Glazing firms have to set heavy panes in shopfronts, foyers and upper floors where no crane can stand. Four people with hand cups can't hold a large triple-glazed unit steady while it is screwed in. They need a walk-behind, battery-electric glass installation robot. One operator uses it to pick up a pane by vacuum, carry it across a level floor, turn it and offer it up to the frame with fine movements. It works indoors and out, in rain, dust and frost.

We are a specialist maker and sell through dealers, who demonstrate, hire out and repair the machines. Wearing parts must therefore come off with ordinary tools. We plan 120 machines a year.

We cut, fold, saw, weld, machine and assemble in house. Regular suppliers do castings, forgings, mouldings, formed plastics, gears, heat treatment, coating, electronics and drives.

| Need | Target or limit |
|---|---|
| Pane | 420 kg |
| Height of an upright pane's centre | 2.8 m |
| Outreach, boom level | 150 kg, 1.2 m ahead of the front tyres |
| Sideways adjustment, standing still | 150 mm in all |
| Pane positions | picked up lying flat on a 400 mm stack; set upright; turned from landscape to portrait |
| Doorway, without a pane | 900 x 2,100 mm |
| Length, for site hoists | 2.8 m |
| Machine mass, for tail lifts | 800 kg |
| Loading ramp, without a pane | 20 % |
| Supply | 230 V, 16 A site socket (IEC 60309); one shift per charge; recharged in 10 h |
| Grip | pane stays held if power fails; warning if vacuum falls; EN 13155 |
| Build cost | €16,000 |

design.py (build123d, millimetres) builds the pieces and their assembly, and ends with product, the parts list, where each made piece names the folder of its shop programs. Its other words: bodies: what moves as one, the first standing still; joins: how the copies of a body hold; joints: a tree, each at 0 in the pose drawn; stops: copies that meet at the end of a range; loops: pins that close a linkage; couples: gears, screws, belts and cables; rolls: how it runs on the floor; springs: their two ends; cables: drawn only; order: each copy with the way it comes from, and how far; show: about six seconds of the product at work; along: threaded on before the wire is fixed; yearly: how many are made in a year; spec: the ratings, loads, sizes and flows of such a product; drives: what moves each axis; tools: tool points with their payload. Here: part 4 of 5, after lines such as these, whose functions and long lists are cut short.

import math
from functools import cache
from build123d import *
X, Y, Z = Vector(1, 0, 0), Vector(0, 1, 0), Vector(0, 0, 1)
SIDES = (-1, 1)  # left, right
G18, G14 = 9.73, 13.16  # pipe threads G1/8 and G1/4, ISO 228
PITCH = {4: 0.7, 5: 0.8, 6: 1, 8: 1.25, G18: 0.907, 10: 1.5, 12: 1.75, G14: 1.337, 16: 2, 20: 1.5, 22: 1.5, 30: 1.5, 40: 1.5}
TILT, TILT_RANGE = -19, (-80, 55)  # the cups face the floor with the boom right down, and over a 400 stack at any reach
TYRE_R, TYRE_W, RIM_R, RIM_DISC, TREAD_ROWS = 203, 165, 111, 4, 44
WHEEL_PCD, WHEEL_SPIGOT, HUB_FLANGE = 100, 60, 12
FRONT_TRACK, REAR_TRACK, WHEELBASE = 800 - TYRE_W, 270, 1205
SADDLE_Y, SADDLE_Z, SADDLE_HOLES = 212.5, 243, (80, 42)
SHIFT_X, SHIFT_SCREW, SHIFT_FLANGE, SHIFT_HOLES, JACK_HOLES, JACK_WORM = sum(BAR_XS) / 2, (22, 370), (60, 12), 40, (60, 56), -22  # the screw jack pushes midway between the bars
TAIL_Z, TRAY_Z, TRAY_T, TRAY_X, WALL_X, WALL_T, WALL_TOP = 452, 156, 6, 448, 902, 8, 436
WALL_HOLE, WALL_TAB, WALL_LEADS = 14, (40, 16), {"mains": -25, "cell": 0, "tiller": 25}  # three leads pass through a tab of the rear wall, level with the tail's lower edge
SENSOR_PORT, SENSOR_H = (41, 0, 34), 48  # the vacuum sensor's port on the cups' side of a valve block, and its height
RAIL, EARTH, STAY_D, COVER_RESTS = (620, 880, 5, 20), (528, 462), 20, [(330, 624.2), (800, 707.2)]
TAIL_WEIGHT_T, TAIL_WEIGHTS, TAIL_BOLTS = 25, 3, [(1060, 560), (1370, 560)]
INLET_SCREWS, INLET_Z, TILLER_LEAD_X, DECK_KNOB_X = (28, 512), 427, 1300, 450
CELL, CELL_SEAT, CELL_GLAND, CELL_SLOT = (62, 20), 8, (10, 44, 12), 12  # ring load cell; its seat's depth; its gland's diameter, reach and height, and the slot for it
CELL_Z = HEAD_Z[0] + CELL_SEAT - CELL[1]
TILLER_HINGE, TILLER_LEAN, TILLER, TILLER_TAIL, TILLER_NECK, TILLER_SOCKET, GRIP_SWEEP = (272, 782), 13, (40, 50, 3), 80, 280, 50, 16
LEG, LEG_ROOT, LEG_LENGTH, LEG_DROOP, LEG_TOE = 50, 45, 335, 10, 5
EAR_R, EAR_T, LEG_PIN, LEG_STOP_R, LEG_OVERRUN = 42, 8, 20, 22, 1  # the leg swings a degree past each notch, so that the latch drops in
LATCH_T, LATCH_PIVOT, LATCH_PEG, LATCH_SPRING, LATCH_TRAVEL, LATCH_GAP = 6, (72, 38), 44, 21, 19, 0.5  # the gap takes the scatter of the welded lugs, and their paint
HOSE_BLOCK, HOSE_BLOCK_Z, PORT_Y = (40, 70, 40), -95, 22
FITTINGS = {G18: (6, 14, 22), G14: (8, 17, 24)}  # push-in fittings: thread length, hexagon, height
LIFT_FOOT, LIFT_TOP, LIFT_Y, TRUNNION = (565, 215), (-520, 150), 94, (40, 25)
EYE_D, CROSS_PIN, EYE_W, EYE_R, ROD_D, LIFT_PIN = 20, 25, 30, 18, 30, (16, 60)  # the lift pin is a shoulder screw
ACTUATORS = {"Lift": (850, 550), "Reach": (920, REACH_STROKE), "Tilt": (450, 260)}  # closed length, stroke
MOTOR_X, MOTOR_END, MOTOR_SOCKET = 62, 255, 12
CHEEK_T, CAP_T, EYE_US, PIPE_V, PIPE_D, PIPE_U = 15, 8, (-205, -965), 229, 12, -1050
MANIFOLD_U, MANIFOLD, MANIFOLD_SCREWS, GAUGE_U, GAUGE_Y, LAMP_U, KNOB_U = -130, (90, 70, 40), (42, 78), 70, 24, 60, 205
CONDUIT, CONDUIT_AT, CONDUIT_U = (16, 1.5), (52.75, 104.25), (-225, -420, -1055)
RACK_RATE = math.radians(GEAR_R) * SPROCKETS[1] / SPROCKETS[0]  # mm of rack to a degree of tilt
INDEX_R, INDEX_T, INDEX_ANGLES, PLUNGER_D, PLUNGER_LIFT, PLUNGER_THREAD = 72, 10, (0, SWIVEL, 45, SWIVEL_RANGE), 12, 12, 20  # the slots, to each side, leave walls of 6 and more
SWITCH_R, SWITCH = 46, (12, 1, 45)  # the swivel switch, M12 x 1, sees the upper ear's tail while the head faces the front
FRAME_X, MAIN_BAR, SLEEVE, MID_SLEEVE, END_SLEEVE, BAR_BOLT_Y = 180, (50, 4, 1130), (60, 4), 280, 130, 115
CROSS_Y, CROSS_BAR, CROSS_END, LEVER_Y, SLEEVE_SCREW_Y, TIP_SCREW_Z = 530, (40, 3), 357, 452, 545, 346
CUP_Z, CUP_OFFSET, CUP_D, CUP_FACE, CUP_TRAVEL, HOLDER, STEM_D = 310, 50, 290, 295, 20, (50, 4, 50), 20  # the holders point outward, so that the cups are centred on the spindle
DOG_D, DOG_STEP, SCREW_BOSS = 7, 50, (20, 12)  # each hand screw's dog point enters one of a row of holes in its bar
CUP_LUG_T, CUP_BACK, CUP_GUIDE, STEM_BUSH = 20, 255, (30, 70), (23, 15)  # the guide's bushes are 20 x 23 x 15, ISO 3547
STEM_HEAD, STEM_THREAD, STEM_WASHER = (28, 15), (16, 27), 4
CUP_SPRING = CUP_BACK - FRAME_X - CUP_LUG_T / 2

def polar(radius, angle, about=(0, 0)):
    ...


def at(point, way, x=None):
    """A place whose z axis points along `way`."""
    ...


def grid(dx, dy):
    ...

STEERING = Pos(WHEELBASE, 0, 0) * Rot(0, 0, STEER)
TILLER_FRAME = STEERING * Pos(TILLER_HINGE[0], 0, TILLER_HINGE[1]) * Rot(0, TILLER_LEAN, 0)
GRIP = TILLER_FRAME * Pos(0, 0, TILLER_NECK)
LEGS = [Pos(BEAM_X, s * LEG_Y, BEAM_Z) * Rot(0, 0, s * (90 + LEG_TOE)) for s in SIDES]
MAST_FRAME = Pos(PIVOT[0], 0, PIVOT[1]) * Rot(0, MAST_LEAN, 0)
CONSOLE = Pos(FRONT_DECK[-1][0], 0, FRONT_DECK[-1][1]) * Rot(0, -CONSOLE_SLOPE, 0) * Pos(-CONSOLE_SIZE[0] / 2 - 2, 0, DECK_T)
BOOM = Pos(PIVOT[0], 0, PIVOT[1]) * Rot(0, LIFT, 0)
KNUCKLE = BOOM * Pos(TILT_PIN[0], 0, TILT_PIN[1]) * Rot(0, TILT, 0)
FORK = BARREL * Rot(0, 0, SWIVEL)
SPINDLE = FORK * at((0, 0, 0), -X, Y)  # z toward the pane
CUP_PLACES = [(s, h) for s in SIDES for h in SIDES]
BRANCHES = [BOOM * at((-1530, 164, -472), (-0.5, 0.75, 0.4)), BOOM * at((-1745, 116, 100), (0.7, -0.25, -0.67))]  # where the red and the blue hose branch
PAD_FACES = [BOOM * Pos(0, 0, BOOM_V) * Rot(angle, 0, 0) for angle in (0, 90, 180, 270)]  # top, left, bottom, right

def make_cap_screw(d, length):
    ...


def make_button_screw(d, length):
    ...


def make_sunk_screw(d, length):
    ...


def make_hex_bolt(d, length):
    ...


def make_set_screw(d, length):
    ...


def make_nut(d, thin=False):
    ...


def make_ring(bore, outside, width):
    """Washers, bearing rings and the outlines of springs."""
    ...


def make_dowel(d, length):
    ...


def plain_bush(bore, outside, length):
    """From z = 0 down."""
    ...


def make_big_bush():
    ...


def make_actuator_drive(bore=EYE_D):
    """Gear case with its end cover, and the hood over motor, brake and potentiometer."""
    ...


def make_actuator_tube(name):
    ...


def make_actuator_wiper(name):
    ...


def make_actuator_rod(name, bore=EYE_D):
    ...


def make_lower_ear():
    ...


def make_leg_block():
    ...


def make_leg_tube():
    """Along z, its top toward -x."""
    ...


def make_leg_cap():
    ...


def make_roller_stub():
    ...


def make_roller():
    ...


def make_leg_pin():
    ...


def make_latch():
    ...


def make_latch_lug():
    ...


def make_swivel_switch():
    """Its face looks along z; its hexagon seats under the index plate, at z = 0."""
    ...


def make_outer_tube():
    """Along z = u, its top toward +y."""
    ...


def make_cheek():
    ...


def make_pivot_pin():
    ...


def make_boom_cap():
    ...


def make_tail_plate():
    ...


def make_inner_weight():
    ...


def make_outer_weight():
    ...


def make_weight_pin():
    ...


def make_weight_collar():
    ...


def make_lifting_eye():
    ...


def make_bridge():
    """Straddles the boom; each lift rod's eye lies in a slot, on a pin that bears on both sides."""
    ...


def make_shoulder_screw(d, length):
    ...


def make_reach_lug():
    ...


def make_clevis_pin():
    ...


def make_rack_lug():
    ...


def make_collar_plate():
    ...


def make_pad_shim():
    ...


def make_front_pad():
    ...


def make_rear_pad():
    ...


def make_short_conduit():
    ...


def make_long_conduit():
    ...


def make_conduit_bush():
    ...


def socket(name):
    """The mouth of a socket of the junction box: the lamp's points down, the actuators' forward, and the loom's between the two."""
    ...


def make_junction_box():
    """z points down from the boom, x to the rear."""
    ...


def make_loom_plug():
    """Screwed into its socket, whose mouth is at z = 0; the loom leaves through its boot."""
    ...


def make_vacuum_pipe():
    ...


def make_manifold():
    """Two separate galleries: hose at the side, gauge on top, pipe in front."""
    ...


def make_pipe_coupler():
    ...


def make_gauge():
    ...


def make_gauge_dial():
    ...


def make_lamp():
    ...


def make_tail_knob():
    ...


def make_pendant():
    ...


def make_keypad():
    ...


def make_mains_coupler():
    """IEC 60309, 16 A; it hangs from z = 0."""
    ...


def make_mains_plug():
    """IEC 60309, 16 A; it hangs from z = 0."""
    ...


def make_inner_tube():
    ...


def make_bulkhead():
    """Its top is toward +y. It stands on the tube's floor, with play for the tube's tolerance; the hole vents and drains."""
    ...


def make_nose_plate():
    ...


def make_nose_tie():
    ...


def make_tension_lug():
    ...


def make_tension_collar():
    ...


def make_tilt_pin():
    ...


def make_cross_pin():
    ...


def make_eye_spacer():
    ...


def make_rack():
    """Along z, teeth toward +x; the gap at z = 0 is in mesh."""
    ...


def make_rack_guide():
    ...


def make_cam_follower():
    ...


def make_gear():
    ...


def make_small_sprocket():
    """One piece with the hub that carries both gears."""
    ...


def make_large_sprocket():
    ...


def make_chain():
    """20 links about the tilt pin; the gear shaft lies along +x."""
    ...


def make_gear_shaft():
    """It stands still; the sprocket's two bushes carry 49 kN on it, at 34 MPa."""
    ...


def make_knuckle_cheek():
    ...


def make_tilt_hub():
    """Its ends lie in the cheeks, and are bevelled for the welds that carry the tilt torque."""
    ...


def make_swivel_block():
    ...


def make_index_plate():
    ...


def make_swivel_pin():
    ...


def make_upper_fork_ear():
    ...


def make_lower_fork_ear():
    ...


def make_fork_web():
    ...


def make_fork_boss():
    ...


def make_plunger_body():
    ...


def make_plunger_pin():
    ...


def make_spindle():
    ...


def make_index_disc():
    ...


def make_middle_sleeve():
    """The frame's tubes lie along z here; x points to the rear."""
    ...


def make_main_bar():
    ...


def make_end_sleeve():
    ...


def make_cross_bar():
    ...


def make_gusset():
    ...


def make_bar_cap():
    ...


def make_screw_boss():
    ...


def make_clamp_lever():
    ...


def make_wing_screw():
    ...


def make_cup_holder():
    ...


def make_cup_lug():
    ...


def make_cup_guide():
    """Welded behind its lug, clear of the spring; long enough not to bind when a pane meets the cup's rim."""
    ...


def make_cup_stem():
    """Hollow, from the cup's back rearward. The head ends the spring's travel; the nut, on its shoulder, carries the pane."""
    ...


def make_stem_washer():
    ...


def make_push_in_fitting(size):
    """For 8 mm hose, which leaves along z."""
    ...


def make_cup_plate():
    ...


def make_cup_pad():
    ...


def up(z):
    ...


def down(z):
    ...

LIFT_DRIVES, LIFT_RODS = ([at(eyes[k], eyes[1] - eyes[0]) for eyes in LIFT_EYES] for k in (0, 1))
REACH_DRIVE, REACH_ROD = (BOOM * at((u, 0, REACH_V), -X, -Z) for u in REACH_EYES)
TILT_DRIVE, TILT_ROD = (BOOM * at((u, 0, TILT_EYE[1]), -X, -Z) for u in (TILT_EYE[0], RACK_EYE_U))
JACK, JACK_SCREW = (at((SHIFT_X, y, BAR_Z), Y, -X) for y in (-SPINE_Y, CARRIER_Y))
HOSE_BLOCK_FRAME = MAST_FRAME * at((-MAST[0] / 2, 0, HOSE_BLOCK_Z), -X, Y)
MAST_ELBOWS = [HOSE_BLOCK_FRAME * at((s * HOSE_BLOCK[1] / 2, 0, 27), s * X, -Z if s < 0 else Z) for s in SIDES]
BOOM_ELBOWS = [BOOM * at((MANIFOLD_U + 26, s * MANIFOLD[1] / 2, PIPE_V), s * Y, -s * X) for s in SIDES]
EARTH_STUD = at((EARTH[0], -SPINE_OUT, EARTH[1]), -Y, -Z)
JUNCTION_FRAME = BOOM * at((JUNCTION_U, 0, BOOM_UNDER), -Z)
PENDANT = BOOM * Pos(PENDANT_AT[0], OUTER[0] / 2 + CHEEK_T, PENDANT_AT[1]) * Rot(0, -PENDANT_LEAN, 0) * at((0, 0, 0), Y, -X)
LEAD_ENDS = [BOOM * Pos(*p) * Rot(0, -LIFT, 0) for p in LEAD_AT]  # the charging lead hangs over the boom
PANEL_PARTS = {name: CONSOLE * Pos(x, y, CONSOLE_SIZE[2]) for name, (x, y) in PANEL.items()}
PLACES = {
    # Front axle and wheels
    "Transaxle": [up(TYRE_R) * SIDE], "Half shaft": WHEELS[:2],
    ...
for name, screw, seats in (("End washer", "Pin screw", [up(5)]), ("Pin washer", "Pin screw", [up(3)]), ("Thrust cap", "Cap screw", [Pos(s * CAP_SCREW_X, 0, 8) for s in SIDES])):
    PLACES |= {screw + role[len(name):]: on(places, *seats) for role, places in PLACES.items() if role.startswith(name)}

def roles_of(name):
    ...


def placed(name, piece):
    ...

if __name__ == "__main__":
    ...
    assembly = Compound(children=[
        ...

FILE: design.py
        *placed("Lower ear", make_lower_ear()),  # Lower ear
        *placed("Leg pin", make_leg_pin()),  # Leg pin
        *placed("Leg block", make_leg_block()),  # Leg block
        *placed("Leg tube", make_leg_tube()),  # Leg tube
        *placed("Leg cap", make_leg_cap()),  # Leg cap
        *placed("Roller stub", make_roller_stub()),  # Roller stub
        *placed("Roller", make_roller()),  # Roller
        *placed("Stop dowel", make_dowel(8, 40)),  # Stop dowel
        *placed("Latch", make_latch()),  # Latch
        *placed("Latch lug", make_latch_lug()),  # Latch lug
        *placed("Latch screw", make_cap_screw(6, 25)),  # Latch screw
        *placed("Latch spring", make_ring(7.4, 9.4, LATCH_SPRING)),  # Latch spring
        *placed("Spring peg", make_set_screw(6, 10)),  # Spring peg
        *placed("Lift drive", make_actuator_drive(TRUNNION[1])),  # Lift drive
        *placed("Lift tube", make_actuator_tube("Lift")),  # Lift tube
        *placed("Lift wiper", make_actuator_wiper("Lift")),  # Lift wiper
        *placed("Lift rod", make_actuator_rod("Lift", LIFT_PIN[0])),  # Lift rod
        *placed("Reach drive", make_actuator_drive()),  # Reach drive
        *placed("Reach tube", make_actuator_tube("Reach")),  # Reach tube
        *placed("Reach wiper", make_actuator_wiper("Reach")),  # Reach wiper
        *placed("Reach rod", make_actuator_rod("Reach", CROSS_PIN)),  # Reach rod
        *placed("Tilt drive", make_actuator_drive(CROSS_PIN)),  # Tilt drive
        *placed("Tilt tube", make_actuator_tube("Tilt")),  # Tilt tube
        *placed("Tilt wiper", make_actuator_wiper("Tilt")),  # Tilt wiper
        *placed("Tilt rod", make_actuator_rod("Tilt")),  # Tilt rod
        *placed("Outer tube", make_outer_tube()),  # Outer tube
        *placed("Cheek", make_cheek()),  # Cheek
        *placed("Boom cap", make_boom_cap()),  # Boom cap
        *placed("Pivot pin", make_pivot_pin()),  # Pivot pin
        *placed("Tail plate", make_tail_plate()),  # Tail plate
        *placed("Weight pin", make_weight_pin()),  # Weight pin
        *placed("Inner weight", make_inner_weight()),  # Inner weight
        *placed("Outer weight", make_outer_weight()),  # Outer weight
        *placed("Weight collar", make_weight_collar()),  # Weight collar
        *placed("Collar screw", make_set_screw(8, 8)),  # Collar screw
        *placed("Lifting eye", make_lifting_eye()),  # Lifting eye
        *placed("Bridge", make_bridge()),  # Bridge
        *placed("Shoulder screw", make_shoulder_screw(*LIFT_PIN)),  # Shoulder screw
        *placed("Reach lug", make_reach_lug()),  # Reach lug
        *placed("Clevis pin", make_clevis_pin()),  # Clevis pin
        *placed("Front pad", make_front_pad()),  # Front pad
        *placed("Pad shim", make_pad_shim()),  # Pad shim
        *placed("Collar plate", make_collar_plate()),  # Collar plate
        *placed("Short conduit", make_short_conduit()),  # Short conduit
        *placed("Long conduit", make_long_conduit()),  # Long conduit
        *placed("Conduit bush", make_conduit_bush()),  # Conduit bush
        *placed("Vacuum pipe", make_vacuum_pipe()),  # Vacuum pipe
        *placed("Pipe coupler", make_pipe_coupler()),  # Pipe coupler
        *placed("Manifold", make_manifold()),  # Manifold
        *placed("Junction box", make_junction_box()),  # Junction box
        *placed("Loom plug", make_loom_plug()),  # Loom plug
        *placed("Vacuum gauge", make_gauge()),  # Vacuum gauge
        *placed("Gauge dial", make_gauge_dial()),  # Gauge dial
        *placed("Warning lamp", make_lamp()),  # Warning lamp
        *placed("Tail knob", make_tail_knob()),  # Tail knob
        *placed("Pendant", make_pendant()),  # Pendant
        *placed("Keypad", make_keypad()),  # Keypad
        *placed("Mains coupler", make_mains_coupler()),  # Mains coupler
        *placed("Mains plug", make_mains_plug()),  # Mains plug
        *placed("Inner tube", make_inner_tube()),  # Inner tube
        *placed("Bulkhead", make_bulkhead()),  # Bulkhead
        *placed("Nose plate", make_nose_plate()),  # Nose plate
        *placed("Nose tie", make_nose_tie()),  # Nose tie
        *placed("Rear pad", make_rear_pad()),  # Rear pad
        *placed("Pad screw", make_sunk_screw(5, 10)),  # Pad screw
        *placed("Cross pin", make_cross_pin()),  # Cross pin
        *placed("Eye spacer", make_eye_spacer()),  # Eye spacer
        *placed("Tension lug", make_tension_lug()),  # Tension lug
        *placed("Tension bolt", make_hex_bolt(12, 90)),  # Tension bolt
        *placed("Thin nut", make_nut(12, thin=True)),  # Thin nut
        *placed("Tilt pin", make_tilt_pin()),  # Tilt pin
        *placed("Tension collar", make_tension_collar()),  # Tension collar
        *placed("Rack", make_rack()),  # Rack
        *placed("Rack lug", make_rack_lug()),  # Rack lug
        *placed("Cam follower", make_cam_follower()),  # Cam follower
        *placed("Rack guide", make_rack_guide()),  # Rack guide
        *placed("Guide screw", make_button_screw(6, 20)),  # Guide screw
        *placed("Gear shaft", make_gear_shaft()),  # Gear shaft
        *placed("Gear", make_gear()),  # Gear
        *placed("Small sprocket", make_small_sprocket()),  # Small sprocket
        *placed("Chain", make_chain()),  # Chain
        *placed("Large sprocket", make_large_sprocket()),  # Large sprocket
        *placed("Knuckle cheek", make_knuckle_cheek()),  # Knuckle cheek
        *placed("Tilt hub", make_tilt_hub()),  # Tilt hub
        *placed("Swivel block", make_swivel_block()),  # Swivel block
        *placed("Index plate", make_index_plate()),  # Index plate
        *placed("Swivel switch", make_swivel_switch()),  # Swivel switch
        *placed("Swivel pin", make_swivel_pin()),  # Swivel pin
        *placed("Upper fork ear", make_upper_fork_ear()),  # Upper fork ear
        *placed("Lower fork ear", make_lower_fork_ear()),  # Lower fork ear
        *placed("Fork web", make_fork_web()),  # Fork web
        *placed("Fork boss", make_fork_boss()),  # Fork boss
        *placed("Big bush", make_big_bush()),  # Big bush
        *placed("Index plunger", make_plunger_body()),  # Index plunger
        *placed("Plunger pin", make_plunger_pin()),  # Plunger pin
        *placed("Spindle", make_spindle()),  # Spindle
        *placed("Index disc", make_index_disc()),  # Index disc
        *placed("Middle sleeve", make_middle_sleeve()),  # Middle sleeve
        *placed("Main bar", make_main_bar()),  # Main bar
        *placed("Bar cap", make_bar_cap()),  # Bar cap
        *placed("Bar screw", make_shoulder_screw(8, SLEEVE[0])),  # Bar screw
        *placed("End sleeve", make_end_sleeve()),  # End sleeve
        *placed("Screw boss", make_screw_boss()),  # Screw boss
        *placed("Clamp lever", make_clamp_lever()),  # Clamp lever
        *placed("Sleeve screw", make_set_screw(6, 10)),  # Sleeve screw
        *placed("Cross bar", make_cross_bar()),  # Cross bar
        *placed("Tip screw", make_shoulder_screw(8, CROSS_BAR[0])),  # Tip screw
        *placed("Gusset", make_gusset()),  # Gusset
        *placed("Cup holder", make_cup_holder()),  # Cup holder
        *placed("Wing screw", make_wing_screw()),  # Wing screw
        *placed("Cup lug", make_cup_lug()),  # Cup lug
        *placed("Cup guide", make_cup_guide()),  # Cup guide
        *placed("Stem bush", plain_bush(STEM_D, *STEM_BUSH)),  # Stem bush
        *placed("Cup stem", make_cup_stem()),  # Cup stem
        *placed("Cup spring", make_ring(31, 37, CUP_SPRING)),  # Cup spring
        *placed("Cup plate", make_cup_plate()),  # Cup plate
        *placed("Cup pad", make_cup_pad()),  # Cup pad
        *placed("Stem washer", make_stem_washer()),  # Stem washer
        *placed("Stem nut", make_nut(STEM_THREAD[0])),  # Stem nut
        *placed("Stem fitting", make_push_in_fitting(G18)),  # Stem fitting
        *placed("Pin screw", make_button_screw(8, 16)),  # Pin screw
        *placed("Cap screw", make_sunk_screw(8, 20)),  # Cap screw
    ])


# ---------------------------------------------------------------- words for the product
def copies(*roles):
    """The names of the copies in these roles. A role may end in ":2" for its second copy, or in ":1/2" for its first half."""
    names = []
    for role in roles:
        role, _, pick = role.partition(":")
        name = role.split("/")[0]
        first = sum(len(PLACES[r]) for r in roles_of(name)[:roles_of(name).index(role)])
        found = [f"{name}-{first + k + 1}" for k in range(len(PLACES[role]))]
        if pick:
            part, _, parts = pick.partition("/")
            size = len(found) // int(parts or len(found))
            found = found[(int(part) - 1) * size:int(part) * size]
        names += found
    return names


def share(part, parts, *roles):
    return [f"{role}:{part}/{parts}" for role in roles]


def joins(kind, to, *roles):
    """Joins each copy of the roles to its own copy of `to`."""
    hosts = copies(to)
    return [[copy, hosts[k * len(hosts) // len(copies(role))], kind] for role in roles for k, copy in enumerate(copies(role))]


def spans(to, *roles):
    """Welds each copy of the roles to every copy of `to`."""
    return [[copy, host, "weld"] for copy in copies(*roles) for host in copies(to)]


def xyz(v):
    return [round(c, 4) + 0 for c in v]


def point(frame, *p):
    return xyz((frame * Pos(*p)).position if p else frame.position)


def way(frame, direction=Z):
    return xyz((frame * Pos(direction)).position - frame.position)


def joint(name, kind, on, frame, direction, **more):
    return {"name": name, "type": kind, "on": on, "moves": name, "at": point(frame), "axis": way(frame, direction), **more}


def put(*roles, by=None, travel=60):
    """Steps that bring the roles' copies in from the direction `by`; a number or nothing stands for each copy's own z axis."""
    steps = []
    for role in roles:
        places = dict(zip(copies(role.partition(":")[0]), PLACES[role.partition(":")[0]]))
        sides = {}
        for copy in copies(role):
            sides.setdefault(tuple(xyz(by) if isinstance(by, (Vector, list)) else way(places[copy], Z * (by or 1))), []).append(copy)
        steps += [{"put": names, "from": list(side), "travel": travel} for side, names in sides.items()]
    return steps


def whole(*roles, by=Z, travel=60):
    """One step for the parts of a bought unit."""
    return [{"put": copies(*roles), "from": xyz(by), "travel": travel}]


def group(name, *steps, by, travel=100):
    """Builds something aside, and brings it in."""
    return [{"group": name, "steps": [step for several in steps for step in several]}, {"put": ["@" + name], "from": xyz(by), "travel": travel}]


def made(material, finish, *names):
    return {name: {"folder": name.lower().replace(" ", "_"), "material": material, "finish": finish} for name in names}


def bought(what, finish, grams, material="steel", **more):
    return {"bought": what, "finish": finish, "material": material, "grams": grams, **more}


def thread(d, place, depth, male=False, pitch=0):
    return {"male": male, "d": d, "pitch": pitch or PITCH[d], "from": point(place), "to": point(place, 0, 0, -depth)}


def actuator(name, what, drive, tube, rod):
    head = up(ACTUATORS[name][0] - 38)
    return {f"{name} drive": bought(what, "black plastic", drive, "aluminium", threads=[thread(30, up(102), 12, True)]),
            f"{name} tube": bought(what, "aluminium", tube, "aluminium", threads=[thread(30, down(90), 13), thread(40, head, 7)]),
            f"{name} wiper": bought(what, "black plastic", 60, "PA6", threads=[thread(40, head, 6, True)]), f"{name} rod": bought(what, "chrome", rod)}


S355, WHITE, ZINC, BLACK = "structural steel S355", "white paint", "zinc steel", "black plastic"
AXLE_UNIT = "transaxle with DC motor 24 V 1000 W, 40:1, 380 Nm, 1200 kg, with differential and 12 Nm spring holding brake with hand release"
SHIFT_UNIT, HEAD_UNIT, CUP_UNIT = "screw jack actuator with worm gear motor 24 V 6 A, 4 kN, Tr 22 x 5, stroke 200, self-locking, with wipers, end switches and position potentiometer", "tiller head with butterfly throttle, belly switch and horn button", "suction cup 290 with M16 stem and thread sealant"
PLUNGER_UNIT, GAUGE_UNIT, PENDANT_UNIT = "spring index plunger M20 x 1.5, hardened pin 12, with pull ring", "vacuum gauge 40, G1/4 with thread sealant", "pendant with 10 keys, a spiral lead and a holding magnet of 100 N"
FRONT, REAR, TOP = Vector(way(BOOM, -X)), Vector(way(BOOM, X)), Vector(way(BOOM))  # along the boom and square to it
PANE, HEAD_UP, HEAD_RIGHT = Vector(way(SPINDLE)), Vector(way(FORK)), Vector(way(FORK, Y))
TAIL, AXLE_RIGHT = Vector(way(STEERING, X)), Vector(way(STEERING, Y))
HANDS = list(zip((1, 2), SIDES, ("left", "right")))
PANEL_THREAD, HAND_THREAD = [thread(22, up(0), 16, True)], [thread(10, up(3), SCREW_BOSS[1] + 8, True)]
FITTING = {size: bought(f"push-in fitting {name}, 8 mm, with thread sealant", "nickel", grams, "brass", threads=[thread(size, up(0), FITTINGS[size][0], True)]) for size, name, grams in ((G18, "G1/8", 14), (G14, "G1/4", 20))}
LEG_RANGE = [-LEG_OVERRUN, 90 + LEG_TOE + LEG_OVERRUN]
TILLER_DROP = 81.4  # its tail meets the arm's web
RACK_STROKE = [round((angle - TILT) * RACK_RATE, 1) for angle in TILT_RANGE]

BODIES = {
    "axle": ["Transaxle"],
    "side shift": ["Spine plate", "Front deck", "Rear deck", "Tray", "Battery rail", "Rear wall", "Deck knob", "Shift actuator", "Shift bolt/jack", "Slide tube", "Slide bush/shift", "Slide wiper",
                   "Trunnion", "End washer/trunnion", "Pin screw/trunnion", "Head plate", "Head tube", "Slide bush/kingpin", "Thrust cover", "Front stay", "Rear stay", "Cover rest", "Mast", "Pivot boss", "Lashing eye", "Bush/pivot",
                   "Spine grommet", "Slot grommet", "Wall grommet", "Box grommet", "Overload sensor", "Slope sensor", "Vacuum sensor", "Head seal", "Siren", "Foam pad/rail", "Foam pad/strap", "Earth lug", "Earth screw", "Hose fitting",
                   "Tail weight", "Weight washer", "Weight bolt", "Left cover", "Right cover", "Cover washer", "Cover screw", "Grommet", "Battery", "Battery strap", "Strap screw", "Charger", "Traction controller",
                   "Contactor", "Fuse box", "Actuator driver", "Pump", "Valve block", "Reservoir", "Unit screw", "Control box", "Control board", "Box lid", "Box screw/board", "Box screw/lid", "Mains inlet",
                   "Button screw M5/inlet", "Console", "Console screw", "Stop button", "Horn button", "Key switch", "Battery gauge", "Pendant socket", "Loom gland", "Panel nut", "Hose block",
                   "Block screw/mast", "Hose elbow/mast", "Beam", "Upper ear", "Lower ear", "Leg pin", "Pin washer/leg", "Pin screw/leg"],
    "steering": ["Kingpin", "Keel", "Rear axle", "Thrust race", "Inner ring", "Hub spacer", "Pin washer/axle", "Pin screw/axle", "Arm hub", "Left arm", "Right arm", "Kingpin washer", "Kingpin screw", "Arm bolt",
                 "Arm screw", "Switch boss", "Swivel switch/tiller", "Lock nut M8", "Friction washer", "Disc spring", "Tiller bolt", "Lock nut M12"],
    "tiller": ["Tiller", "Tiller head", "Belly button", "Butterfly", "Head screw", "Lock nut M6/head"],
    **{f"{hand} drive": share(k, 2, "Half shaft", "Rim/front", "Tyre/front", "Wheel bolt/front") for k, _, hand in HANDS},
    **{f"{hand} rear wheel": share(k, 2, "Rear hub", "Outer ring", "Hub cap", "Rim/rear", "Tyre/rear", "Wheel bolt/rear") for k, _, hand in HANDS},
    **{f"{hand} leg": share(k, 2, "Leg block", "Leg tube", "Leg cap", "Roller stub", "End washer/roller", "Pin screw/roller", "Stop dowel", "Latch lug", "Latch screw", "Lock nut M6/latch",
                            "Latch spring", "Spring peg") for k, _, hand in HANDS},
    **{f"{hand} {body}": share(k, 2, *roles) for k, _, hand in HANDS
       for body, roles in (("latch", ["Latch"]), ("roller", ["Roller"]), ("lift case", ["Lift drive", "Lift tube", "Lift wiper"]), ("lift rod", ["Lift rod"]))},
    "lift": ["Outer tube", "Cheek", "Boom cap", "Pivot pin", "End washer/pivot", "Pin screw/pivot", "Tail plate", "Weight pin", "Inner weight", "Outer weight", "Weight collar", "Collar screw",
             "Lifting eye", "Bridge", "Shoulder screw", "Reach lug", "Clevis pin:1", *share(1, 2, "Pin washer/clevis", "Pin screw/clevis"), "Front pad", "Pad shim/front", "Collar plate", "Conduit bush",
             "Button screw M5/pad", "Short conduit", "Long conduit", "Vacuum pipe", "Pipe coupler", "Manifold", "Block screw/boom", "Hose elbow/boom", "Vacuum gauge", "Gauge dial", "Warning lamp",
             "Junction box", "Loom plug", "Block screw/junction", "Tail knob", "Pendant", "Keypad"],
    "mains coupler": ["Mains coupler"], "mains plug": ["Mains plug"],
    "telescope": ["Inner tube", "Bulkhead", "Nose plate", "Nose tie", "Rear pad", "Pad shim/rear", "Pad screw", "Cross pin", "Eye spacer", "Pin washer/nose", "Pin screw/nose", "Tilt drive", "Tilt tube", "Tilt wiper",
                  "Tension lug", "Tension bolt", "Thin nut", "Tilt pin", "Tension collar", "End washer/tilt", "Pin screw/tilt", "Rack guide", "Guide screw", "Gear shaft", "End washer/shaft", "Pin screw/shaft", "Chain",
                  "Y piece:2"],  # the Y pieces hang free in their hoses: the blue one stays by the nose, and the red one follows its two cups
    "rack": ["Rack", "Rack lug", "Clevis pin:2", *share(2, 2, "Pin washer/clevis", "Pin screw/clevis"), "Cam follower", "Tilt rod"],
    "reach case": ["Reach drive", "Reach tube", "Reach wiper"], "reach rod": ["Reach rod"],
    "gear shaft": ["Small sprocket", "Gear", "Bush/gear"],
    "tilt": ["Knuckle cheek", "Tilt hub", "Large sprocket", "Bush/tilt", "Swivel block", "Index plate", "Bush/swivel", "Swivel switch"],
    "swivel": ["Swivel pin", "End washer/swivel", "Pin screw/swivel", "Upper fork ear", "Lower fork ear", "Fork web", "Fork boss", "Big bush", "Index plunger"],
    "swivel lock": ["Plunger pin:1"], "rotation lock": ["Plunger pin:2"],
    "rotation": ["Spindle", "Index disc", "Thrust cap/spindle", "Cap screw/spindle", "Middle sleeve", "Main bar", "Bar cap", "Bar screw", "Lock nut M6/bar", "End sleeve", "Clamp lever", "Cross bar",
                 "Gusset", "Screw boss/lever", "Cup holder", "Screw boss/wing", "Wing screw", "Cup lug", "Cup guide", "Stem bush", "Cup spring", "Sleeve screw", "Tip screw", "Lock nut M6/tip", "Y piece:1"],
    **{f"cup {k}": share(k, 4, "Cup stem", "Cup plate", "Cup pad", "Stem washer", "Stem nut", "Stem fitting") for k in range(1, 5)},
}


def fasten(role, washer="End washer", part=""):
    return put(f"{washer}/{role}{part}", f"Pin screw/{role}{part}", travel=25)


def wheel(role, k, outward):
    return [*group(f"{role} wheel {k}", put(f"Rim/{role}:{k}"), put(f"Tyre/{role}:{k}", travel=170), by=outward, travel=170), *put(f"Wheel bolt/{role}:{k}/2", travel=30)]


def clevis(k):
    return [*put(f"Clevis pin:{k}"), *put(f"Pin washer/clevis:{k}/2", travel=10), *put(f"Pin screw/clevis:{k}/2", travel=20)]


def leg(k, outward):
    return [*group(f"leg {k}", put(f"Leg block:{k}", f"Leg tube:{k}", f"Leg cap:{k}", f"Roller stub:{k}"), put(f"Latch lug:{k}/2", by=Z), put(f"Roller:{k}", travel=90), fasten("roller", part=f":{k}"),
                   put(f"Spring peg:{k}", f"Latch spring:{k}"), put(f"Latch:{k}", by=Z), put(f"Latch screw:{k}", f"Lock nut M6/latch:{k}", travel=30), by=outward),
            *put(f"Leg pin:{k}", by=-1, travel=85), *put(f"Stop dowel:{k}"), *fasten("leg", "Pin washer", f":{k}/2")]


ORDER = [
    *whole("Transaxle", "Half shaft"),
    *group("left carrier", put("Carrier foot:1"), put("Left carrier", by=Z), by=Z),
    *group("right carrier", put("Carrier foot:2"), put("Right carrier", by=Z), by=Z),
    *put("Saddle screw"),
    *group("chassis",
           put("Spine plate:1"), put("Slide tube", "Trunnion", "Head plate", "Mast", "Pivot boss", by=Y, travel=220), put("Beam", by=Y, travel=400), put("Spine plate:2", by=Y, travel=300),
           put("Head tube", by=Z, travel=300), put("Front deck", by=-X, travel=200), put("Rear deck", "Rear wall", "Lashing eye", by=X, travel=100), put("Tray", by=-Z), put("Battery rail"),
           put("Front stay", "Rear stay", "Cover rest"), put("Upper ear", by=Z), put("Lower ear", by=-Z),
           put("Slide bush/shift", "Slide wiper", "Slide bush/kingpin", "Head seal"), put("Bush/pivot", by=-1),
           whole("Shift actuator", "Shift rod", by=-Z, travel=260), put("Shift bolt/jack", travel=30), by=Z, travel=350),
    *put("Slide bar", by=-Y, travel=420), *put("Thrust cap/slide", "Cap screw/slide", "Shift bolt/flange", travel=30),
    *group("steering", put("Keel"), put("Kingpin", by=Z, travel=400), put("Rear axle", travel=170), whole("Thrust race", "Thrust cover", travel=380), put("Overload sensor", travel=380),
           *[steps for k, s, _ in HANDS for steps in (
               group(f"hub {k}", put(f"Rear hub:{k}"), whole(f"Inner ring:{2 * k - 1}", f"Outer ring:{2 * k - 1}", by=-s * AXLE_RIGHT), put(f"Hub spacer:{k}", travel=80),
                     whole(f"Inner ring:{2 * k}", f"Outer ring:{2 * k}", by=s * AXLE_RIGHT), by=s * AXLE_RIGHT),
               fasten("axle", "Pin washer", f":{k}"), put(f"Hub cap:{k}"), wheel("rear", k, s * AXLE_RIGHT))], by=-Z, travel=400),
    *put("Grommet", "Spine grommet", "Slot grommet", "Wall grommet", "Deck knob", travel=20),
    *group("arm", put("Arm hub", "Left arm", "Right arm", travel=130), put("Switch boss", "Arm screw", travel=15), put("Swivel switch/tiller", by=-1), by=Z, travel=130),
    *put("Kingpin washer", "Kingpin screw", "Arm bolt", "Lock nut M8", travel=80),  # the screw has a locking patch, and is tightened fully
    *group("tiller", put("Tiller"), whole("Tiller head", "Belly button", "Butterfly", by=way(GRIP)), put("Head screw", "Lock nut M6/head", travel=70), by=TAIL),
    *put("Friction washer", by=TAIL), *put("Disc spring", "Tiller bolt", "Lock nut M12", travel=95),
    *put("Mains inlet", by=-Z, travel=120), *put("Button screw M5/inlet"),
    *[step for k, s, _ in HANDS for step in whole(*share(k, 2, "Lift drive", "Lift tube", "Lift wiper", "Lift rod"), by=s * Y)], *fasten("trunnion"),
    *put("Charger", "Traction controller", "Contactor", "Fuse box", "Actuator driver", "Reservoir", "Pump", "Valve block", "Vacuum sensor", "Slope sensor", "Siren", "Earth lug", "Earth screw", travel=40),
    *group("control box", put("Control box"), put("Box grommet", travel=10), put("Control board", "Box screw/board", "Box lid", "Box screw/lid", travel=45), by=Y, travel=40), *put("Unit screw", travel=300), *put("Foam pad/rail", travel=20),
    *[{"put": copies(f"Battery:{k}"), "path": [[0, 0, RAIL[3] + 2], [0, s * 22, 0], [0, 0, 320]]} for k, s, _ in HANDS],
    *[step for k, _, _ in HANDS for step in group(f"strap {k}", put(f"Battery strap:{k}", f"Foam pad/strap:{k}/2", travel=20), by=Z, travel=320)], *put("Strap screw", travel=45),
    *[step for k in range(1, 2 * TAIL_WEIGHTS + 1) for step in put(f"Tail weight:{k}", by=(-1) ** k * Y, travel=200)], *put("Weight washer", "Weight bolt", travel=95),
    *group("console", put("Console", "Stop button", "Horn button", "Key switch", "Battery gauge", "Pendant socket", "Loom gland", "Panel nut", travel=45), by=way(CONSOLE), travel=40), *put("Console screw", travel=40),
    *group("hose block", put("Hose block", "Hose fitting"), by=way(HOSE_BLOCK_FRAME), travel=50), *put("Block screw/mast", "Hose elbow/mast"),

    *group("boom",
           put("Outer tube"), put("Collar plate", travel=18), put("Cheek:1", "Short conduit", by=-Y), put("Cheek:2", "Long conduit", by=Y), put("Boom cap", "Tail plate", by=REAR), put("Weight pin", by=Y, travel=110),
           put("Lifting eye", "Bridge", by=TOP, travel=130), put("Reach lug", by=-TOP), put("Conduit bush", travel=12),
           put("Vacuum pipe", by=FRONT, travel=950), put("Manifold", by=REAR, travel=20), put("Block screw/boom"),
           group("inner boom",
                 put("Inner tube"), put("Bulkhead:2", "Bulkhead:1", by=FRONT, travel=80), put("Nose plate:1", "Tension lug:1", by=-Y), put("Nose plate:2", "Tension lug:2", by=Y), put("Nose tie", by=TOP), put("Pad shim/rear", "Rear pad", "Pad screw"),
                 group("gears", put("Small sprocket", "Gear:1"), put("Gear:2", "Bush/gear", by=-1), by=-TOP, travel=250), put("Gear shaft", by=Y, travel=110), fasten("shaft"),
                 group("knuckle", put("Tilt hub", "Large sprocket"), put("Knuckle cheek:1", by=-Y), put("Knuckle cheek:2", by=Y), put("Swivel block", by=way(KNUCKLE, -X)), put("Index plate"),
                       put("Bush/tilt", "Bush/swivel", "Swivel switch", by=-1), by=FRONT),
                 put("Tilt pin", by=-Y, travel=145), put("Tension collar"), fasten("tilt"), [{"put": copies("Chain"), "in_place": "wound"}], put("Thin nut", "Tension bolt", travel=95), by=FRONT, travel=1000),
           [{"put": [pad], "path": [xyz(FRONT * 70), xyz(Vector(way(face)) * 160)]} for pad, face in zip(copies("Front pad", "Pad shim/front"), 2 * PAD_FACES)], put("Button screw M5/pad", travel=18),
           whole("Reach drive", "Reach tube", "Reach wiper", "Reach rod", by=-TOP, travel=160), clevis(1), put("Eye spacer:1/2", by=-TOP, travel=130), put("Cross pin:1", travel=110),
           group("tilt actuator", put("Rack"), put("Rack lug", by=-TOP), whole("Tilt drive", "Tilt tube", "Tilt wiper", "Tilt rod", by=-TOP), clevis(2), by=-TOP),
           put("Eye spacer:2/2", by=-TOP), put("Rack guide", by=FRONT, travel=110), put("Cross pin:2", travel=110), fasten("nose", "Pin washer"), put("Guide screw", "Cam follower", travel=25),
           put("Pipe coupler", "Hose elbow/boom", "Junction box", "Block screw/junction"), put("Loom plug", travel=15),
           *[whole(f"Vacuum gauge:{k}", f"Gauge dial:{k}", by=TOP) for k, _, _ in HANDS], put("Warning lamp", "Tail knob"), by=Z, travel=250),
    *put("Pivot pin", travel=135), *fasten("pivot"), *put("Shoulder screw", travel=85),
    *group("head",
           put("Fork web", "Fork boss"), put("Upper fork ear", "Lower fork ear", by=-PANE), put("Big bush", by=-1, travel=30),
           whole("Index plunger:2", "Plunger pin:2", by=-PANE),
           group("spindle", put("Spindle"), put("Index disc", by=-1, travel=80), put("Middle sleeve", by=PANE), by=PANE), put("Thrust cap/spindle", "Cap screw/spindle", travel=25),
           by=PANE, travel=150),
    *whole("Index plunger:1", "Plunger pin:1", by=HEAD_UP),
    *put("Swivel pin", by=-1, travel=115), *fasten("swivel"), *put("Main bar", travel=750), *put("Bar screw", "Lock nut M6/bar", travel=75),
    *[step for k, s, _ in HANDS for step in group(f"cross bar {k}", put(f"End sleeve:{k}", f"Cross bar:{k}/2"), put(f"Gusset:{k}/2", by=-s * HEAD_RIGHT), put(f"Screw boss/lever:{k}"), by=s * HEAD_RIGHT, travel=150)],
    *put("Clamp lever", "Sleeve screw", "Bar cap", travel=30),
    *[step for k, (s, h) in enumerate(CUP_PLACES, 1) for step in (
        *group(f"holder {k}", put(f"Cup holder:{k}", f"Screw boss/wing:{k}"), put(f"Cup lug:{k}", by=s * HEAD_RIGHT), put(f"Cup guide:{k}", f"Stem bush:{k}/4"), by=h * HEAD_UP),
        *put(f"Wing screw:{k}", f"Tip screw:{k}", f"Lock nut M6/tip:{k}", travel=55),
        *group(f"cup {k}", whole(f"Cup plate:{k}", f"Cup pad:{k}"), put(f"Cup stem:{k}", f"Cup spring:{k}", by=-PANE, travel=140), by=PANE, travel=130),
        *put(f"Stem washer:{k}", f"Stem nut:{k}", f"Stem fitting:{k}", travel=30))],
    *put("Inner weight:1", "Inner weight:3", "Outer weight:1", by=-Y, travel=100), *put("Inner weight:2", "Inner weight:4", "Outer weight:2", by=Y, travel=100), *put("Weight collar", "Collar screw", travel=25),
    *whole("Pendant", "Keypad", by=Y), *put("Mains coupler", "Mains plug", "Y piece", by=Y, travel=150), *put("Left cover", by=-Y, travel=350), *put("Right cover", by=Y, travel=350), *put("Cover washer", "Cover screw", travel=20),
    *[step for k, s, _ in HANDS for step in (*leg(k, Vector(way(LEGS[k - 1], X))), *wheel("front", k, s * Y))],
]


def cable(d, finish, *runs):
    """A cable or hose through runs of points, each run as (body, frame, point, ...)."""
    stations = [(body, (frame * Pos(*p)).position) for body, frame, *points in runs for p in points]
    steps = [(b - a).normalized() for (_, a), (_, b) in zip(stations, stations[1:])]
    return {"d": d, "finish": finish, "through": [[body, xyz(p), xyz((a + b).normalized())] for (body, p), a, b in zip(stations, steps[:1] + steps, steps + steps[-1:])]}


def body(*points):
    return ("side shift", Location(), *points)


def coil(radius, turns, *axis):
    """Quarter turns of a spiral hose or lead about a curve."""
    curve = Spline(*axis)
    return [tuple((at(curve @ (k / 4 / turns), curve % (k / 4 / turns), (curve % (k / 4 / turns)).cross(Y)) * Pos(*polar(radius, 90 * k))).position) for k in range(4 * turns + 1)]


def to_cup(k):
    return (f"cup {k}", PLACES["Stem fitting"][k - 1], (0, 0, 48), (0, 0, FITTINGS[G18][2]))


def conduit(side):
    """The run from the junction box, past a cheek and through the conduit on that side. The contacts go into their plug once the lead is through."""
    first, last = CONDUIT_U[0], CONDUIT_U[1 + (side > 0)]
    return [(-178, side * 39, 91), (-200, side * 46, 100), *[(u, side * CONDUIT_AT[0], CONDUIT_AT[1]) for u in (first + 6, first, first - 30, last + 30, last, last - 12)]]


def through_wall(lead):
    return [(WALL_X + dx, WALL_LEADS[lead], TAIL_Z) for dx in (-40, -10, 20, 50)]


def at_socket(name, *points):
    return ("lift", JUNCTION_FRAME * socket(name), *points, (0, 0, 0))


def to_motor(body, drive, *points):
    return (body, drive, *points, (MOTOR_X, 0, MOTOR_END + 36), (MOTOR_X, 0, MOTOR_END + MOTOR_SOCKET))


def port(k, x, outward=True):
    """The run into or out of a Y piece: x is 0 at its single port, and to one side at the other two."""
    run = [(x, 0, z if x == 0 else -z) for z in (8, 22, 55)]
    return (("rotation", "telescope")[k - 1], BRANCHES[k - 1], *run[::1 if outward else -1])


RUBBER, RED, BLUE, GREEN = "black rubber", "#e2392c plastic", "#2f86d6 plastic", "#8fb52a plastic"
CABLES = [
    # Batteries, fuse, contactor and the two drivers
    cable(10, RED, body((530, -225, 428), (530, -225, 470), (505, -185, 505), (490, -135, 505), (490, -97, 505))),
    cable(10, RED, body((460, -97, 505), (460, -150, 505), (424, -185, 505), (387, -155, 505), (387, -129, 505))),
    cable(10, RED, body((363, -129, 505), (363, -160, 510), (325, -165, 555), (292, -110, 566), (292, 0, 566), (292, 110, 566), (345, 165, 500), (376, 165, 405), (376, 115, 390))),
    cable(10, RUBBER, body((530, -149, 428), (526, -146, 465), (503, -110, 460), (503, -60, 432), (503, 60, 430), (516, 106, 442), (526, 146, 465), (530, 149, 428))),
    cable(10, RUBBER, body((530, 225, 428), (525, 222, 475), (478, 205, 470), (454, 165, 400), (454, 115, 390))),
    cable(8, RED, body((363, -129, 505), (358, -165, 525), (370, -150, 585), (380, -105, 592))),
    cable(8, RUBBER, body((454, 115, 390), (458, 145, 392), (495, 125, 410), (503, 60, 416), (503, -60, 416), (503, -120, 425), (496, -148, 466), (480, -178, 520), (484, -158, 580), (480, -105, 592))),
    # Axle motor and brake
    *[cable(d, RUBBER, body((x, y, z), (x, y + 40, z - 4), (490, 135, lane), (503, 60, lane), (485, side, lane), (400, side, lane), (270, side, 390)), ("axle", Location(), (225, side - 20, 210), (215, end, 235), (178, end, 245)))
      for d, x, y, z, lane, side, end in ((8, 428, 115, 390, 402, 18, -60), (8, 402, 115, 390, 390, 0, -90), (5, 415, 113, 300, 379, -18, -120))],
    # Lift and side shift
    cable(8, RUBBER, body((460, -105, 592), (465, -140, 592), (540, -175, 570)), to_motor("left lift case", LIFT_DRIVES[0], (68, -40, 330))),
    cable(8, RUBBER, body((440, -105, 592), (430, -135, 596), (330, -130, 596), (302, -60, 594), (302, 60, 594), (345, 135, 596), (520, 170, 575)), to_motor("right lift case", LIFT_DRIVES[1], (68, 40, 330))),
    cable(6, RUBBER, body((400, -105, 592), (395, -135, 584), (335, -118, 580), (309, -60, 578), (290, -18, 578), (200, -12, 584), (110, -12, 577)), ("side shift", JACK, (JACK_WORM - 6, 203, 33), (JACK_WORM, 185, 33))),
    # Loom: under the deck, through the console's gland, round a slack loop that pays out as the boom rises, and up the mast to the junction box
    cable(14, RUBBER, body((420, -105, 592), (410, -155, 600), (315, -150, 585), (280, -70, 584), (310, -8, 590), (420, -8, 610), (740, -8, 630)),
          ("side shift", PANEL_PARTS["gland"], (-8, 0, -80), (0, 0, -44), (0, 0, -10), (0, 0, 24)), body((826, -12, 828), (788, -18, 856), (745, 4, 864), (734, 50, 864), (766, 86, 866), (818, 82, 872), (860, 46, 890), (888, 2, 935)),
          ("lift", BOOM, (-172, -22, -18)), ("lift", PLACES["Loom plug"][0], (0, 0, 45), (0, 0, 30))),
    cable(8, RUBBER, at_socket("reach"), ("lift", BOOM, *conduit(-1), (-468, -56, 88), (-490, -54, 40)), to_motor("reach case", REACH_DRIVE, (62, 25, 320))),
    cable(10, RUBBER, at_socket("tilt"), ("lift", BOOM, *conduit(1), (-1095, 66, 82), (-1110, 95, -40), (-1145, 205, -190)),
          ("telescope", BOOM, (-1158, 141, -310), (-1215, 55, -235)), to_motor("telescope", TILT_DRIVE, (105, -10, 325))),
    # The swivel switch's lead hangs in a loop under the tilt pin, is tied along the right nose plate's edge, and shares the tilt motor's plug
    cable(4, RUBBER, ("tilt", PLACES["Swivel switch"][0], (0, 0, INDEX_T - SWITCH[2]), (0, 0, -60), (0, 18, -100), (-12, 48, -142)),
          ("telescope", BOOM, (-1715, 56, 22), (-1680, 52, 52), (-1650, 46, 66), (-1600, 45, 34), (-1520, 45, -20), (-1470, 38, -47), (-1420, 36, -34), (-1330, 36, -36)),
          to_motor("telescope", TILT_DRIVE, (50, -18, 335))),
    cable(5, RUBBER, at_socket("lamp"), ("lift", BOOM, (-128, 32, 28), (-160, 50, 18), (-192, 78, 48), (-212, 88, 95), (-240, 84, 165), (-170, 90, 262), (10, 75, 245), (LAMP_U, 42, 229))),
    # The pendant's spiral lead draws out to the pane
    cable(5, RUBBER, ("lift", PENDANT, (0, -102, 11), (0, -135, 14)), body(*coil(8, 90, (1163, 86, 1015), (1160, 88, 930), (1128, 88, 825), (1003, 92, 772), (880, 72, 795))),
          ("side shift", PANEL_PARTS["socket"], (45, 32, 68), (10, 8, 72), (0, 0, 36))),
    # Control box: supply, drivers, contactor coil, console, tiller, pumps, valves, vacuum sensors, load cell, slope sensor and siren
    cable(7, RUBBER, body((460, -97, 524), (455, -120, 530), (400, -122, 548), (320, -100, 556), (296, -55, 556), (296, 55, 556), (340, 83, 588), (378, 83, 585), (383, 83, 556), (383, 75, 535), (383, 66, 530))),
    cable(6, RUBBER, body((454, 115, 390), (460, 128, 410), (467, 100, 428), (467, 83, 450), (467, 78, 470), (467, 66, 480))),
    cable(6, RUBBER, body((383, 66, 480), (383, 78, 470), (383, 83, 450), (376, 100, 428), (350, 125, 380), (385, 140, 305), (400, 113, 300))),
    cable(6, RUBBER, body((411, 66, 480), (411, 78, 470), (411, 83, 450), (440, 88, 428), (495, 80, 426), (512, 40, 424), (512, -60, 424), (470, -90, 455), (400, -90, 455), (385, -90, 481))),
    cable(6, RUBBER, body((411, 66, 530), (411, 78, 540), (411, 83, 560), (395, 83, 600), (320, 75, 600), (292, 45, 598), (292, -55, 598), (330, -112, 612), (385, -125, 606), (390, -105, 595))),
    cable(10, RUBBER, body((439, 66, 530), (439, 78, 538), (439, 83, 560), (443, 72, 596), (450, 35, 604), (500, 16, 606), (660, 16, 612))),
    *[cable(5, RUBBER, body((660, 16, 612)), ("side shift", PANEL_PARTS[name], (-10, 0, -75), (0, 0, -40))) for name in ("stop", "horn", "key", "gauge", "socket")],
    cable(6, RUBBER, body((439, 66, 480), (439, 78, 470), (439, 83, 450), (465, 84, 432), (495, 65, 438), (520, 25, 440), (780, 27, 446), *through_wall("tiller"), (1000, 30, 462), (1090, 37, 545), (1165, 41, 572), (1205, 41, 584), (1245, 41, 595), (1290, 15, 630), (TILLER_LEAD_X, 0, 700)),
          ("steering", STEERING, (100, -42, 722), (120, -12, 722), (150, 0, 745), (195, 0, 735), (215, 0, 682)), ("tiller", TILLER_FRAME, (-15, 0, -108), (-5, 0, -70), (-11, 0, -20), (-11, 0, 20), (0, 10, 260), (0, 10, 320), (0, 8, TILLER_NECK + 88))),
    # The tiller switch's lead joins the tiller's own beside the steering arm
    cable(4, RUBBER, ("steering", PLACES["Swivel switch/tiller"][0], (0, 0, INDEX_T - SWITCH[2]), (0, 0, -50)), ("steering", STEERING, (180, -95, 768), (135, -66, 736), (100, -42, 722))),
    cable(10, RUBBER, body((467, 66, 530), (467, 78, 538), (467, 83, 560), (467, 68, 586), (475, 30, 586), (540, 0, 575), (690, 0, 570))),
    *[cable(6, RUBBER, body((690, 0, 570), (740, 12 * s, y), (765, 55 * s, y), *ends))
      for s in SIDES for y, ends in ((556, [(810, 86 * s, 556), (840, 86 * s, 533)]), (588, [(775, 110 * s, 588), (788, 145 * s, 610), (793, 121 * s, 625)]))],
    *[cable(4, RUBBER, body((690, 0, 570), (745, 10 * s, 573), (772, 55 * s, 575), (788, 95 * s, 569), (835, 125 * s, 575), (865, 168 * s, 596)),
            ("side shift", PLACES["Vacuum sensor"][s > 0], (0, 0, SENSOR_H + 22), (0, 0, SENSOR_H))) for s in SIDES],
    cable(5, RUBBER, body((690, 0, 570), (730, 0, 530), (795, 0, 462), *through_wall("cell"), (1080, 0, 456), *[(WHEELBASE - CELL_GLAND[1] - r, 0, CELL_Z + CELL_GLAND[2]) for r in (25, 0)])),
    cable(4, RUBBER, body((372, 66, 475), (362, 80, 475), (350, 83, 475), (330, 82, 468), (305, 76, 442), (274, 71, 418), (270, 71, 392))),
    cable(5, RUBBER, body((411, 66, 530), (411, 78, 540), (411, 83, 560), (390, 74, 582), (320, 72, 578), (284, 62, 574), (276, 30, 573), (272, -55, 572), (245, -72, 556), (135, -70, 542), (92, -70, 478), (50, -74, 458), (8, -74, 452))),
    # Charger, and the earth core of its lead to a screw of its own
    cable(4, GREEN, body((473, -98, 392), (500, -92, 396), (524, -70, 412)), ("side shift", EARTH_STUD, (21, 0, 3))),
    cable(7, RUBBER, body((1426, 0, INLET_Z), (1385, 0, 442), (1320, -25, 540), (1240, -41, 560), (1160, -41, 555), (1090, -35, 530), (1000, -28, 462), *through_wall("mains")[::-1], (780, -26, 440), (540, -20, 392), (503, -60, 392), (492, -95, 392), (473, -98, 392))),
    cable(7, RED, body((440, -100, 415), (444, -112, 450), (456, -120, 478), (460, -97, 486))),
    cable(7, RUBBER, body((473, -90, 372), (495, -85, 372), (503, -55, 372), (503, 55, 372), (495, 120, 372), (462, 145, 385), (454, 115, 390))),
    # Its interlock contact lies in series with the contactor's coil, by a twin lead
    cable(5, RUBBER, body((385, -90, 415), (382, -92, 432), (371, -94, 456), (368, -90, 481))),
    cable(8, RUBBER, ("mains coupler", LEAD_ENDS[0], (0, 0, -20), (0, 0, 4)),
          ("lift", BOOM, (-452, 78, 110), (-440, 64, 205), (-425, 25, 246), (-415, -20, 245), (-395, -42, 226), (-365, -43, 214), (-335, -42, 226), (-320, -20, 245), (-320, 25, 246), (-350, 66, 205), (-380, 125, 125)), ("mains plug", LEAD_ENDS[1], (0, 0, 4), (0, 0, -20))),
    # Vacuum: pump, valve block, reservoir, up the mast, round the pivot
    *[hose for s in SIDES for hose in (
        cable(8, RUBBER, body((775, 149 * s, 505), (775, 180 * s, 525), (800, 150 * s, 580), (815, 80 * s, 585), (815, 75 * s, 607))),
        cable(8, RUBBER, body((775, 75 * s, 625), (740, 78 * s, 618), (738, 75 * s, 575), (755, 45 * s, 566), (720, 34 * s, 545), (360, 34 * s, 545), (285, 40 * s, 560), (280, 90 * s, 560), (265, 150 * s, 545), (260, 180 * s, 505), (260, 149 * s, 490))),
        cable(8, RUBBER, body((835, 75 * s, 607), (825, 75 * s, 575), (785, 62 * s, 570), (782, 28 * s, 545), (790, 22 * s, 490), (850, 15 * s, 470)),
              ("side shift", MAST_FRAME, (-15, 18 * s, -580), (10, PORT_Y * s, -200), (8, PORT_Y * s, HOSE_BLOCK_Z - 24)), ("side shift", PLACES["Hose fitting"][s > 0], (0, 0, 50), (0, 0, FITTINGS[G14][2]))))],
    cable(16, RUBBER, ("side shift", MAST_ELBOWS[0], (54, 0, 35), (90, 0, 42)), ("lift", BOOM, (62, -92, 10), (72, -92, 130), (0, -78, 215)), ("lift", BOOM_ELBOWS[0], (54, 0, 35))),
    cable(16, RUBBER, ("side shift", MAST_ELBOWS[1], (54, 0, 35), (90, 0, 42)), ("lift", BOOM, (-320, 105, 30), (-335, 100, 130), (-255, 80, 212)), ("lift", BOOM_ELBOWS[1], (54, 0, 35))),
    # The two spiral hoses and their branches to the cups
    cable(8, RED, ("lift", BOOM, (PIPE_U - 46, -PORT_Y, PIPE_V), (-1140, -PORT_Y, PIPE_V)), ("telescope", BOOM, (-1312, -35, 222), (-1385, -75, 175), (-1345, -92, 120),
          *coil(32, 26, (-1392, -102, 85), (-1368, -112, -120), (-1452, -14, -350)), (-1465, 50, -430)), port(1, 7.5, False)),
    cable(8, RED, port(1, -7.5), ("rotation", BOOM, (-1478, 50, -550), (-1480, -120, -555), (-1570, -380, -481), (-1635, -535, -280)), to_cup(1)),
    cable(8, RED, port(1, 0), ("rotation", BOOM, (-1660, 330, -345), (-1795, 500, -240)), to_cup(3)),
    cable(8, BLUE, ("lift", BOOM, (PIPE_U - 46, PORT_Y, PIPE_V), (-1140, PORT_Y, PIPE_V)), ("telescope", BOOM, (-1250, 45, 205), (-1301, 75, 150),
          *coil(32, 26, (-1330, 100, 110), (-1395, 102, 9), (-1476, 102, -17), (-1600, 102, 25)), (-1665, 100, 40)), port(2, 0, False)),
    cable(8, BLUE, port(2, 7.5), ("rotation", BOOM, (-1835, 70, 285), (-1850, -190, 356), (-1872, -450, 412)), to_cup(2)),
    cable(8, BLUE, port(2, -7.5), ("rotation", BOOM, (-1885, 250, 215), (-1935, 385, 335), (-1950, 490, 352)), to_cup(4)),
]

product = {
    "name": "Glazing robot",
    "yearly": 120,
    "pieces": {
        **made(S355, WHITE, "Carrier foot", "Left carrier", "Right carrier", "Spine plate", "Front deck", "Rear deck", "Tray", "Battery rail", "Rear wall", "Slide tube", "Trunnion",
               "Head plate", "Head tube", "Front stay", "Rear stay", "Cover rest", "Mast", "Pivot boss", "Lashing eye", "Kingpin", "Keel", "Rear axle", "Arm hub", "Left arm", "Right arm", "Switch boss", "Tiller", "Beam", "Upper ear",
               "Lower ear", "Leg block", "Leg tube", "Leg cap", "Roller stub", "Latch lug", "Outer tube", "Cheek", "Boom cap", "Tail plate", "Weight pin", "Lifting eye", "Bridge",
               "Reach lug", "Collar plate", "Inner tube", "Bulkhead", "Nose plate", "Nose tie", "Tension lug"),
        **made("mild steel S235", WHITE, "Tail weight", "Inner weight", "Outer weight", "Short conduit", "Long conduit"),
        **made(S355, ZINC, "End washer", "Pin washer", "Thrust cap", "Battery strap", "Rear hub", "Hub spacer", "Latch", "Weight collar", "Eye spacer", "Tension collar", "Knuckle cheek",
               "Tilt hub", "Swivel block", "Index plate", "Upper fork ear", "Lower fork ear", "Fork web", "Fork boss", "Spindle", "Index disc", "Middle sleeve", "Main bar", "End sleeve",
               "Cross bar", "Gusset", "Screw boss", "Cup holder", "Cup lug", "Cup guide", "Stem washer", "Rack lug"),
        **made("alloy steel 42CrMo4", "blackened steel", "Leg pin", "Pivot pin", "Cross pin", "Clevis pin", "Tilt pin", "Swivel pin", "Gear shaft", "Small sprocket"),
        **made("case-hardening steel 16MnCr5", "blackened steel", "Gear"),
        **made("alloy steel 42CrMo4", ZINC, "Rack", "Cup stem", "Large sprocket"),
        **made("hardened shaft steel", "chrome", "Slide bar"),
        **made("stainless steel 304", "stainless steel", "Vacuum pipe", "Pad shim"),
        **made("aluminium 6061-T6", "aluminium", "Manifold", "Hose block"),
        **made("phosphor bronze", "bronze", "Rack guide"),
        **made("acetal (POM)", "white plastic", "Roller", "Front pad", "Rear pad"),
        **made("ASA", "white plastic", "Left cover", "Right cover"),
        **made("PA12", BLACK, "Console", "Control box"), **made("ABS", BLACK, "Box lid"), **made("FR4", "green", "Control board"),
        **{name: {"bought": size, **({"finish": ZINC} if size[:7] in ("ISO4762", "ISO7380", "ISO1064") else {})} for name, size in {
            "Wheel bolt": "ISO4017 M12x16", "Saddle screw": "ISO4762 M10x35", "Shift bolt": "ISO4762 M8x25", "Stem nut": "ISO7040 M16", "Lock nut M12": "ISO7040 M12", "Lock nut M8": "ISO7040 M8", "Lock nut M6": "ISO7040 M6",
            "Weight bolt": "ISO4017 M10x90", "Tension bolt": "ISO4017 M12x90", "Cover screw": "ISO7380 M6x12", "Earth screw": "ISO4762 M6x10", "Unit screw": "ISO4762 M6x12", "Strap screw": "ISO4762 M6x10", "Box screw": "TAPPING 2.9x9.5", "Button screw M5": "ISO7380 M5x14",
            "Console screw": "ISO4762 M4x30", "Block screw": "ISO4762 M5x45", "Kingpin screw": "ISO4017 M10x40", "Arm bolt": "ISO4762 M8x75", "Tiller bolt": "ISO4017 M12x90", "Arm screw": "ISO7380 M5x8",
            "Stop dowel": "ISO2338 8x40", "Latch screw": "ISO4762 M6x25", "Spring peg": "ISO4026 M6x10", "Collar screw": "ISO4026 M8x8", "Pad screw": "ISO10642 M5x10", "Sleeve screw": "ISO4026 M6x10",
            "Thin nut": "ISO4035 M12", "Guide screw": "ISO7380 M6x20", "Head screw": "ISO4762 M6x60", "Pin screw": "ISO7380 M8x16", "Cap screw": "ISO10642 M8x20",
            "Inner ring": "BEARING 6205", "Outer ring": "BEARING 6205"}.items()},
        "Transaxle": bought(AXLE_UNIT, "dark grey paint", 27000, "aluminium",
                            threads=[thread(10, at((x, SADDLE_Z - TYRE_R, s * SADDLE_Y + y), Y), 26) for s in SIDES for x, y in grid(*SADDLE_HOLES)]),
        "Half shaft": bought(AXLE_UNIT, ZINC, 2800, threads=[thread(12, Pos(*polar(WHEEL_PCD / 2, 90 * k), -RIM_DISC / 2), HUB_FLANGE) for k in range(4)]),
        "Rim": bought("wheel 16 x 6.50-8, foam-filled turf tyre on a steel rim", "#8a8d8f paint", 3600),
        "Tyre": bought("wheel 16 x 6.50-8, foam-filled turf tyre on a steel rim", "#2b2c2e rubber", 8500, "rubber"),
        "Hub cap": bought("hub cap 52", "black rubber", 20, "rubber"), "Grommet": bought("grommet for a 20 hole", "black rubber", 3, "rubber"),
        **{name: bought(what, "black rubber", grams, "rubber") for name, what, grams in (
            ("Spine grommet", "grommet for a 58 hole", 8), ("Slot grommet", "grommet for an 88 x 40 slot", 9), ("Box grommet", "membrane grommet for a 14 hole", 1),
            ("Wall grommet", "membrane grommet for a 14 hole in 8 plate", 2), ("Conduit bush", "end bush for 16 conduit", 1))},
        "Cover washer": bought("washer ISO 7093 M6", WHITE, 3), "Weight washer": bought("washer DIN 7349 M10", ZINC, 13), "Earth lug": bought("ring terminal M6 with serrated face", "tin", 2, "copper"),
        **{name: bought(f"shoulder screw ISO 7379 8 x {length}, M6", ZINC, grams, threads=[thread(6, up(-length), 11, True)]) for name, length, grams in (("Bar screw", SLEEVE[0], 30), ("Tip screw", CROSS_BAR[0], 22))},
        "Mains coupler": bought("coupler IEC 60309 16 A with cord grip, on the charging lead", "#1d5fc4 plastic", 150, "PA6"), "Mains plug": bought("plug IEC 60309 230 V 16 A with cord grip, on the charging lead", "#1d5fc4 plastic", 140, "PA6"),
        **{name: bought("thrust ball bearing 51108, 40 x 60 x 13, greased, with dust cover", "steel", grams) for name, grams in (("Thrust race", 70), ("Thrust cover", 55))},
        "Kingpin washer": bought("washer ISO 7093 M10", ZINC, 12),
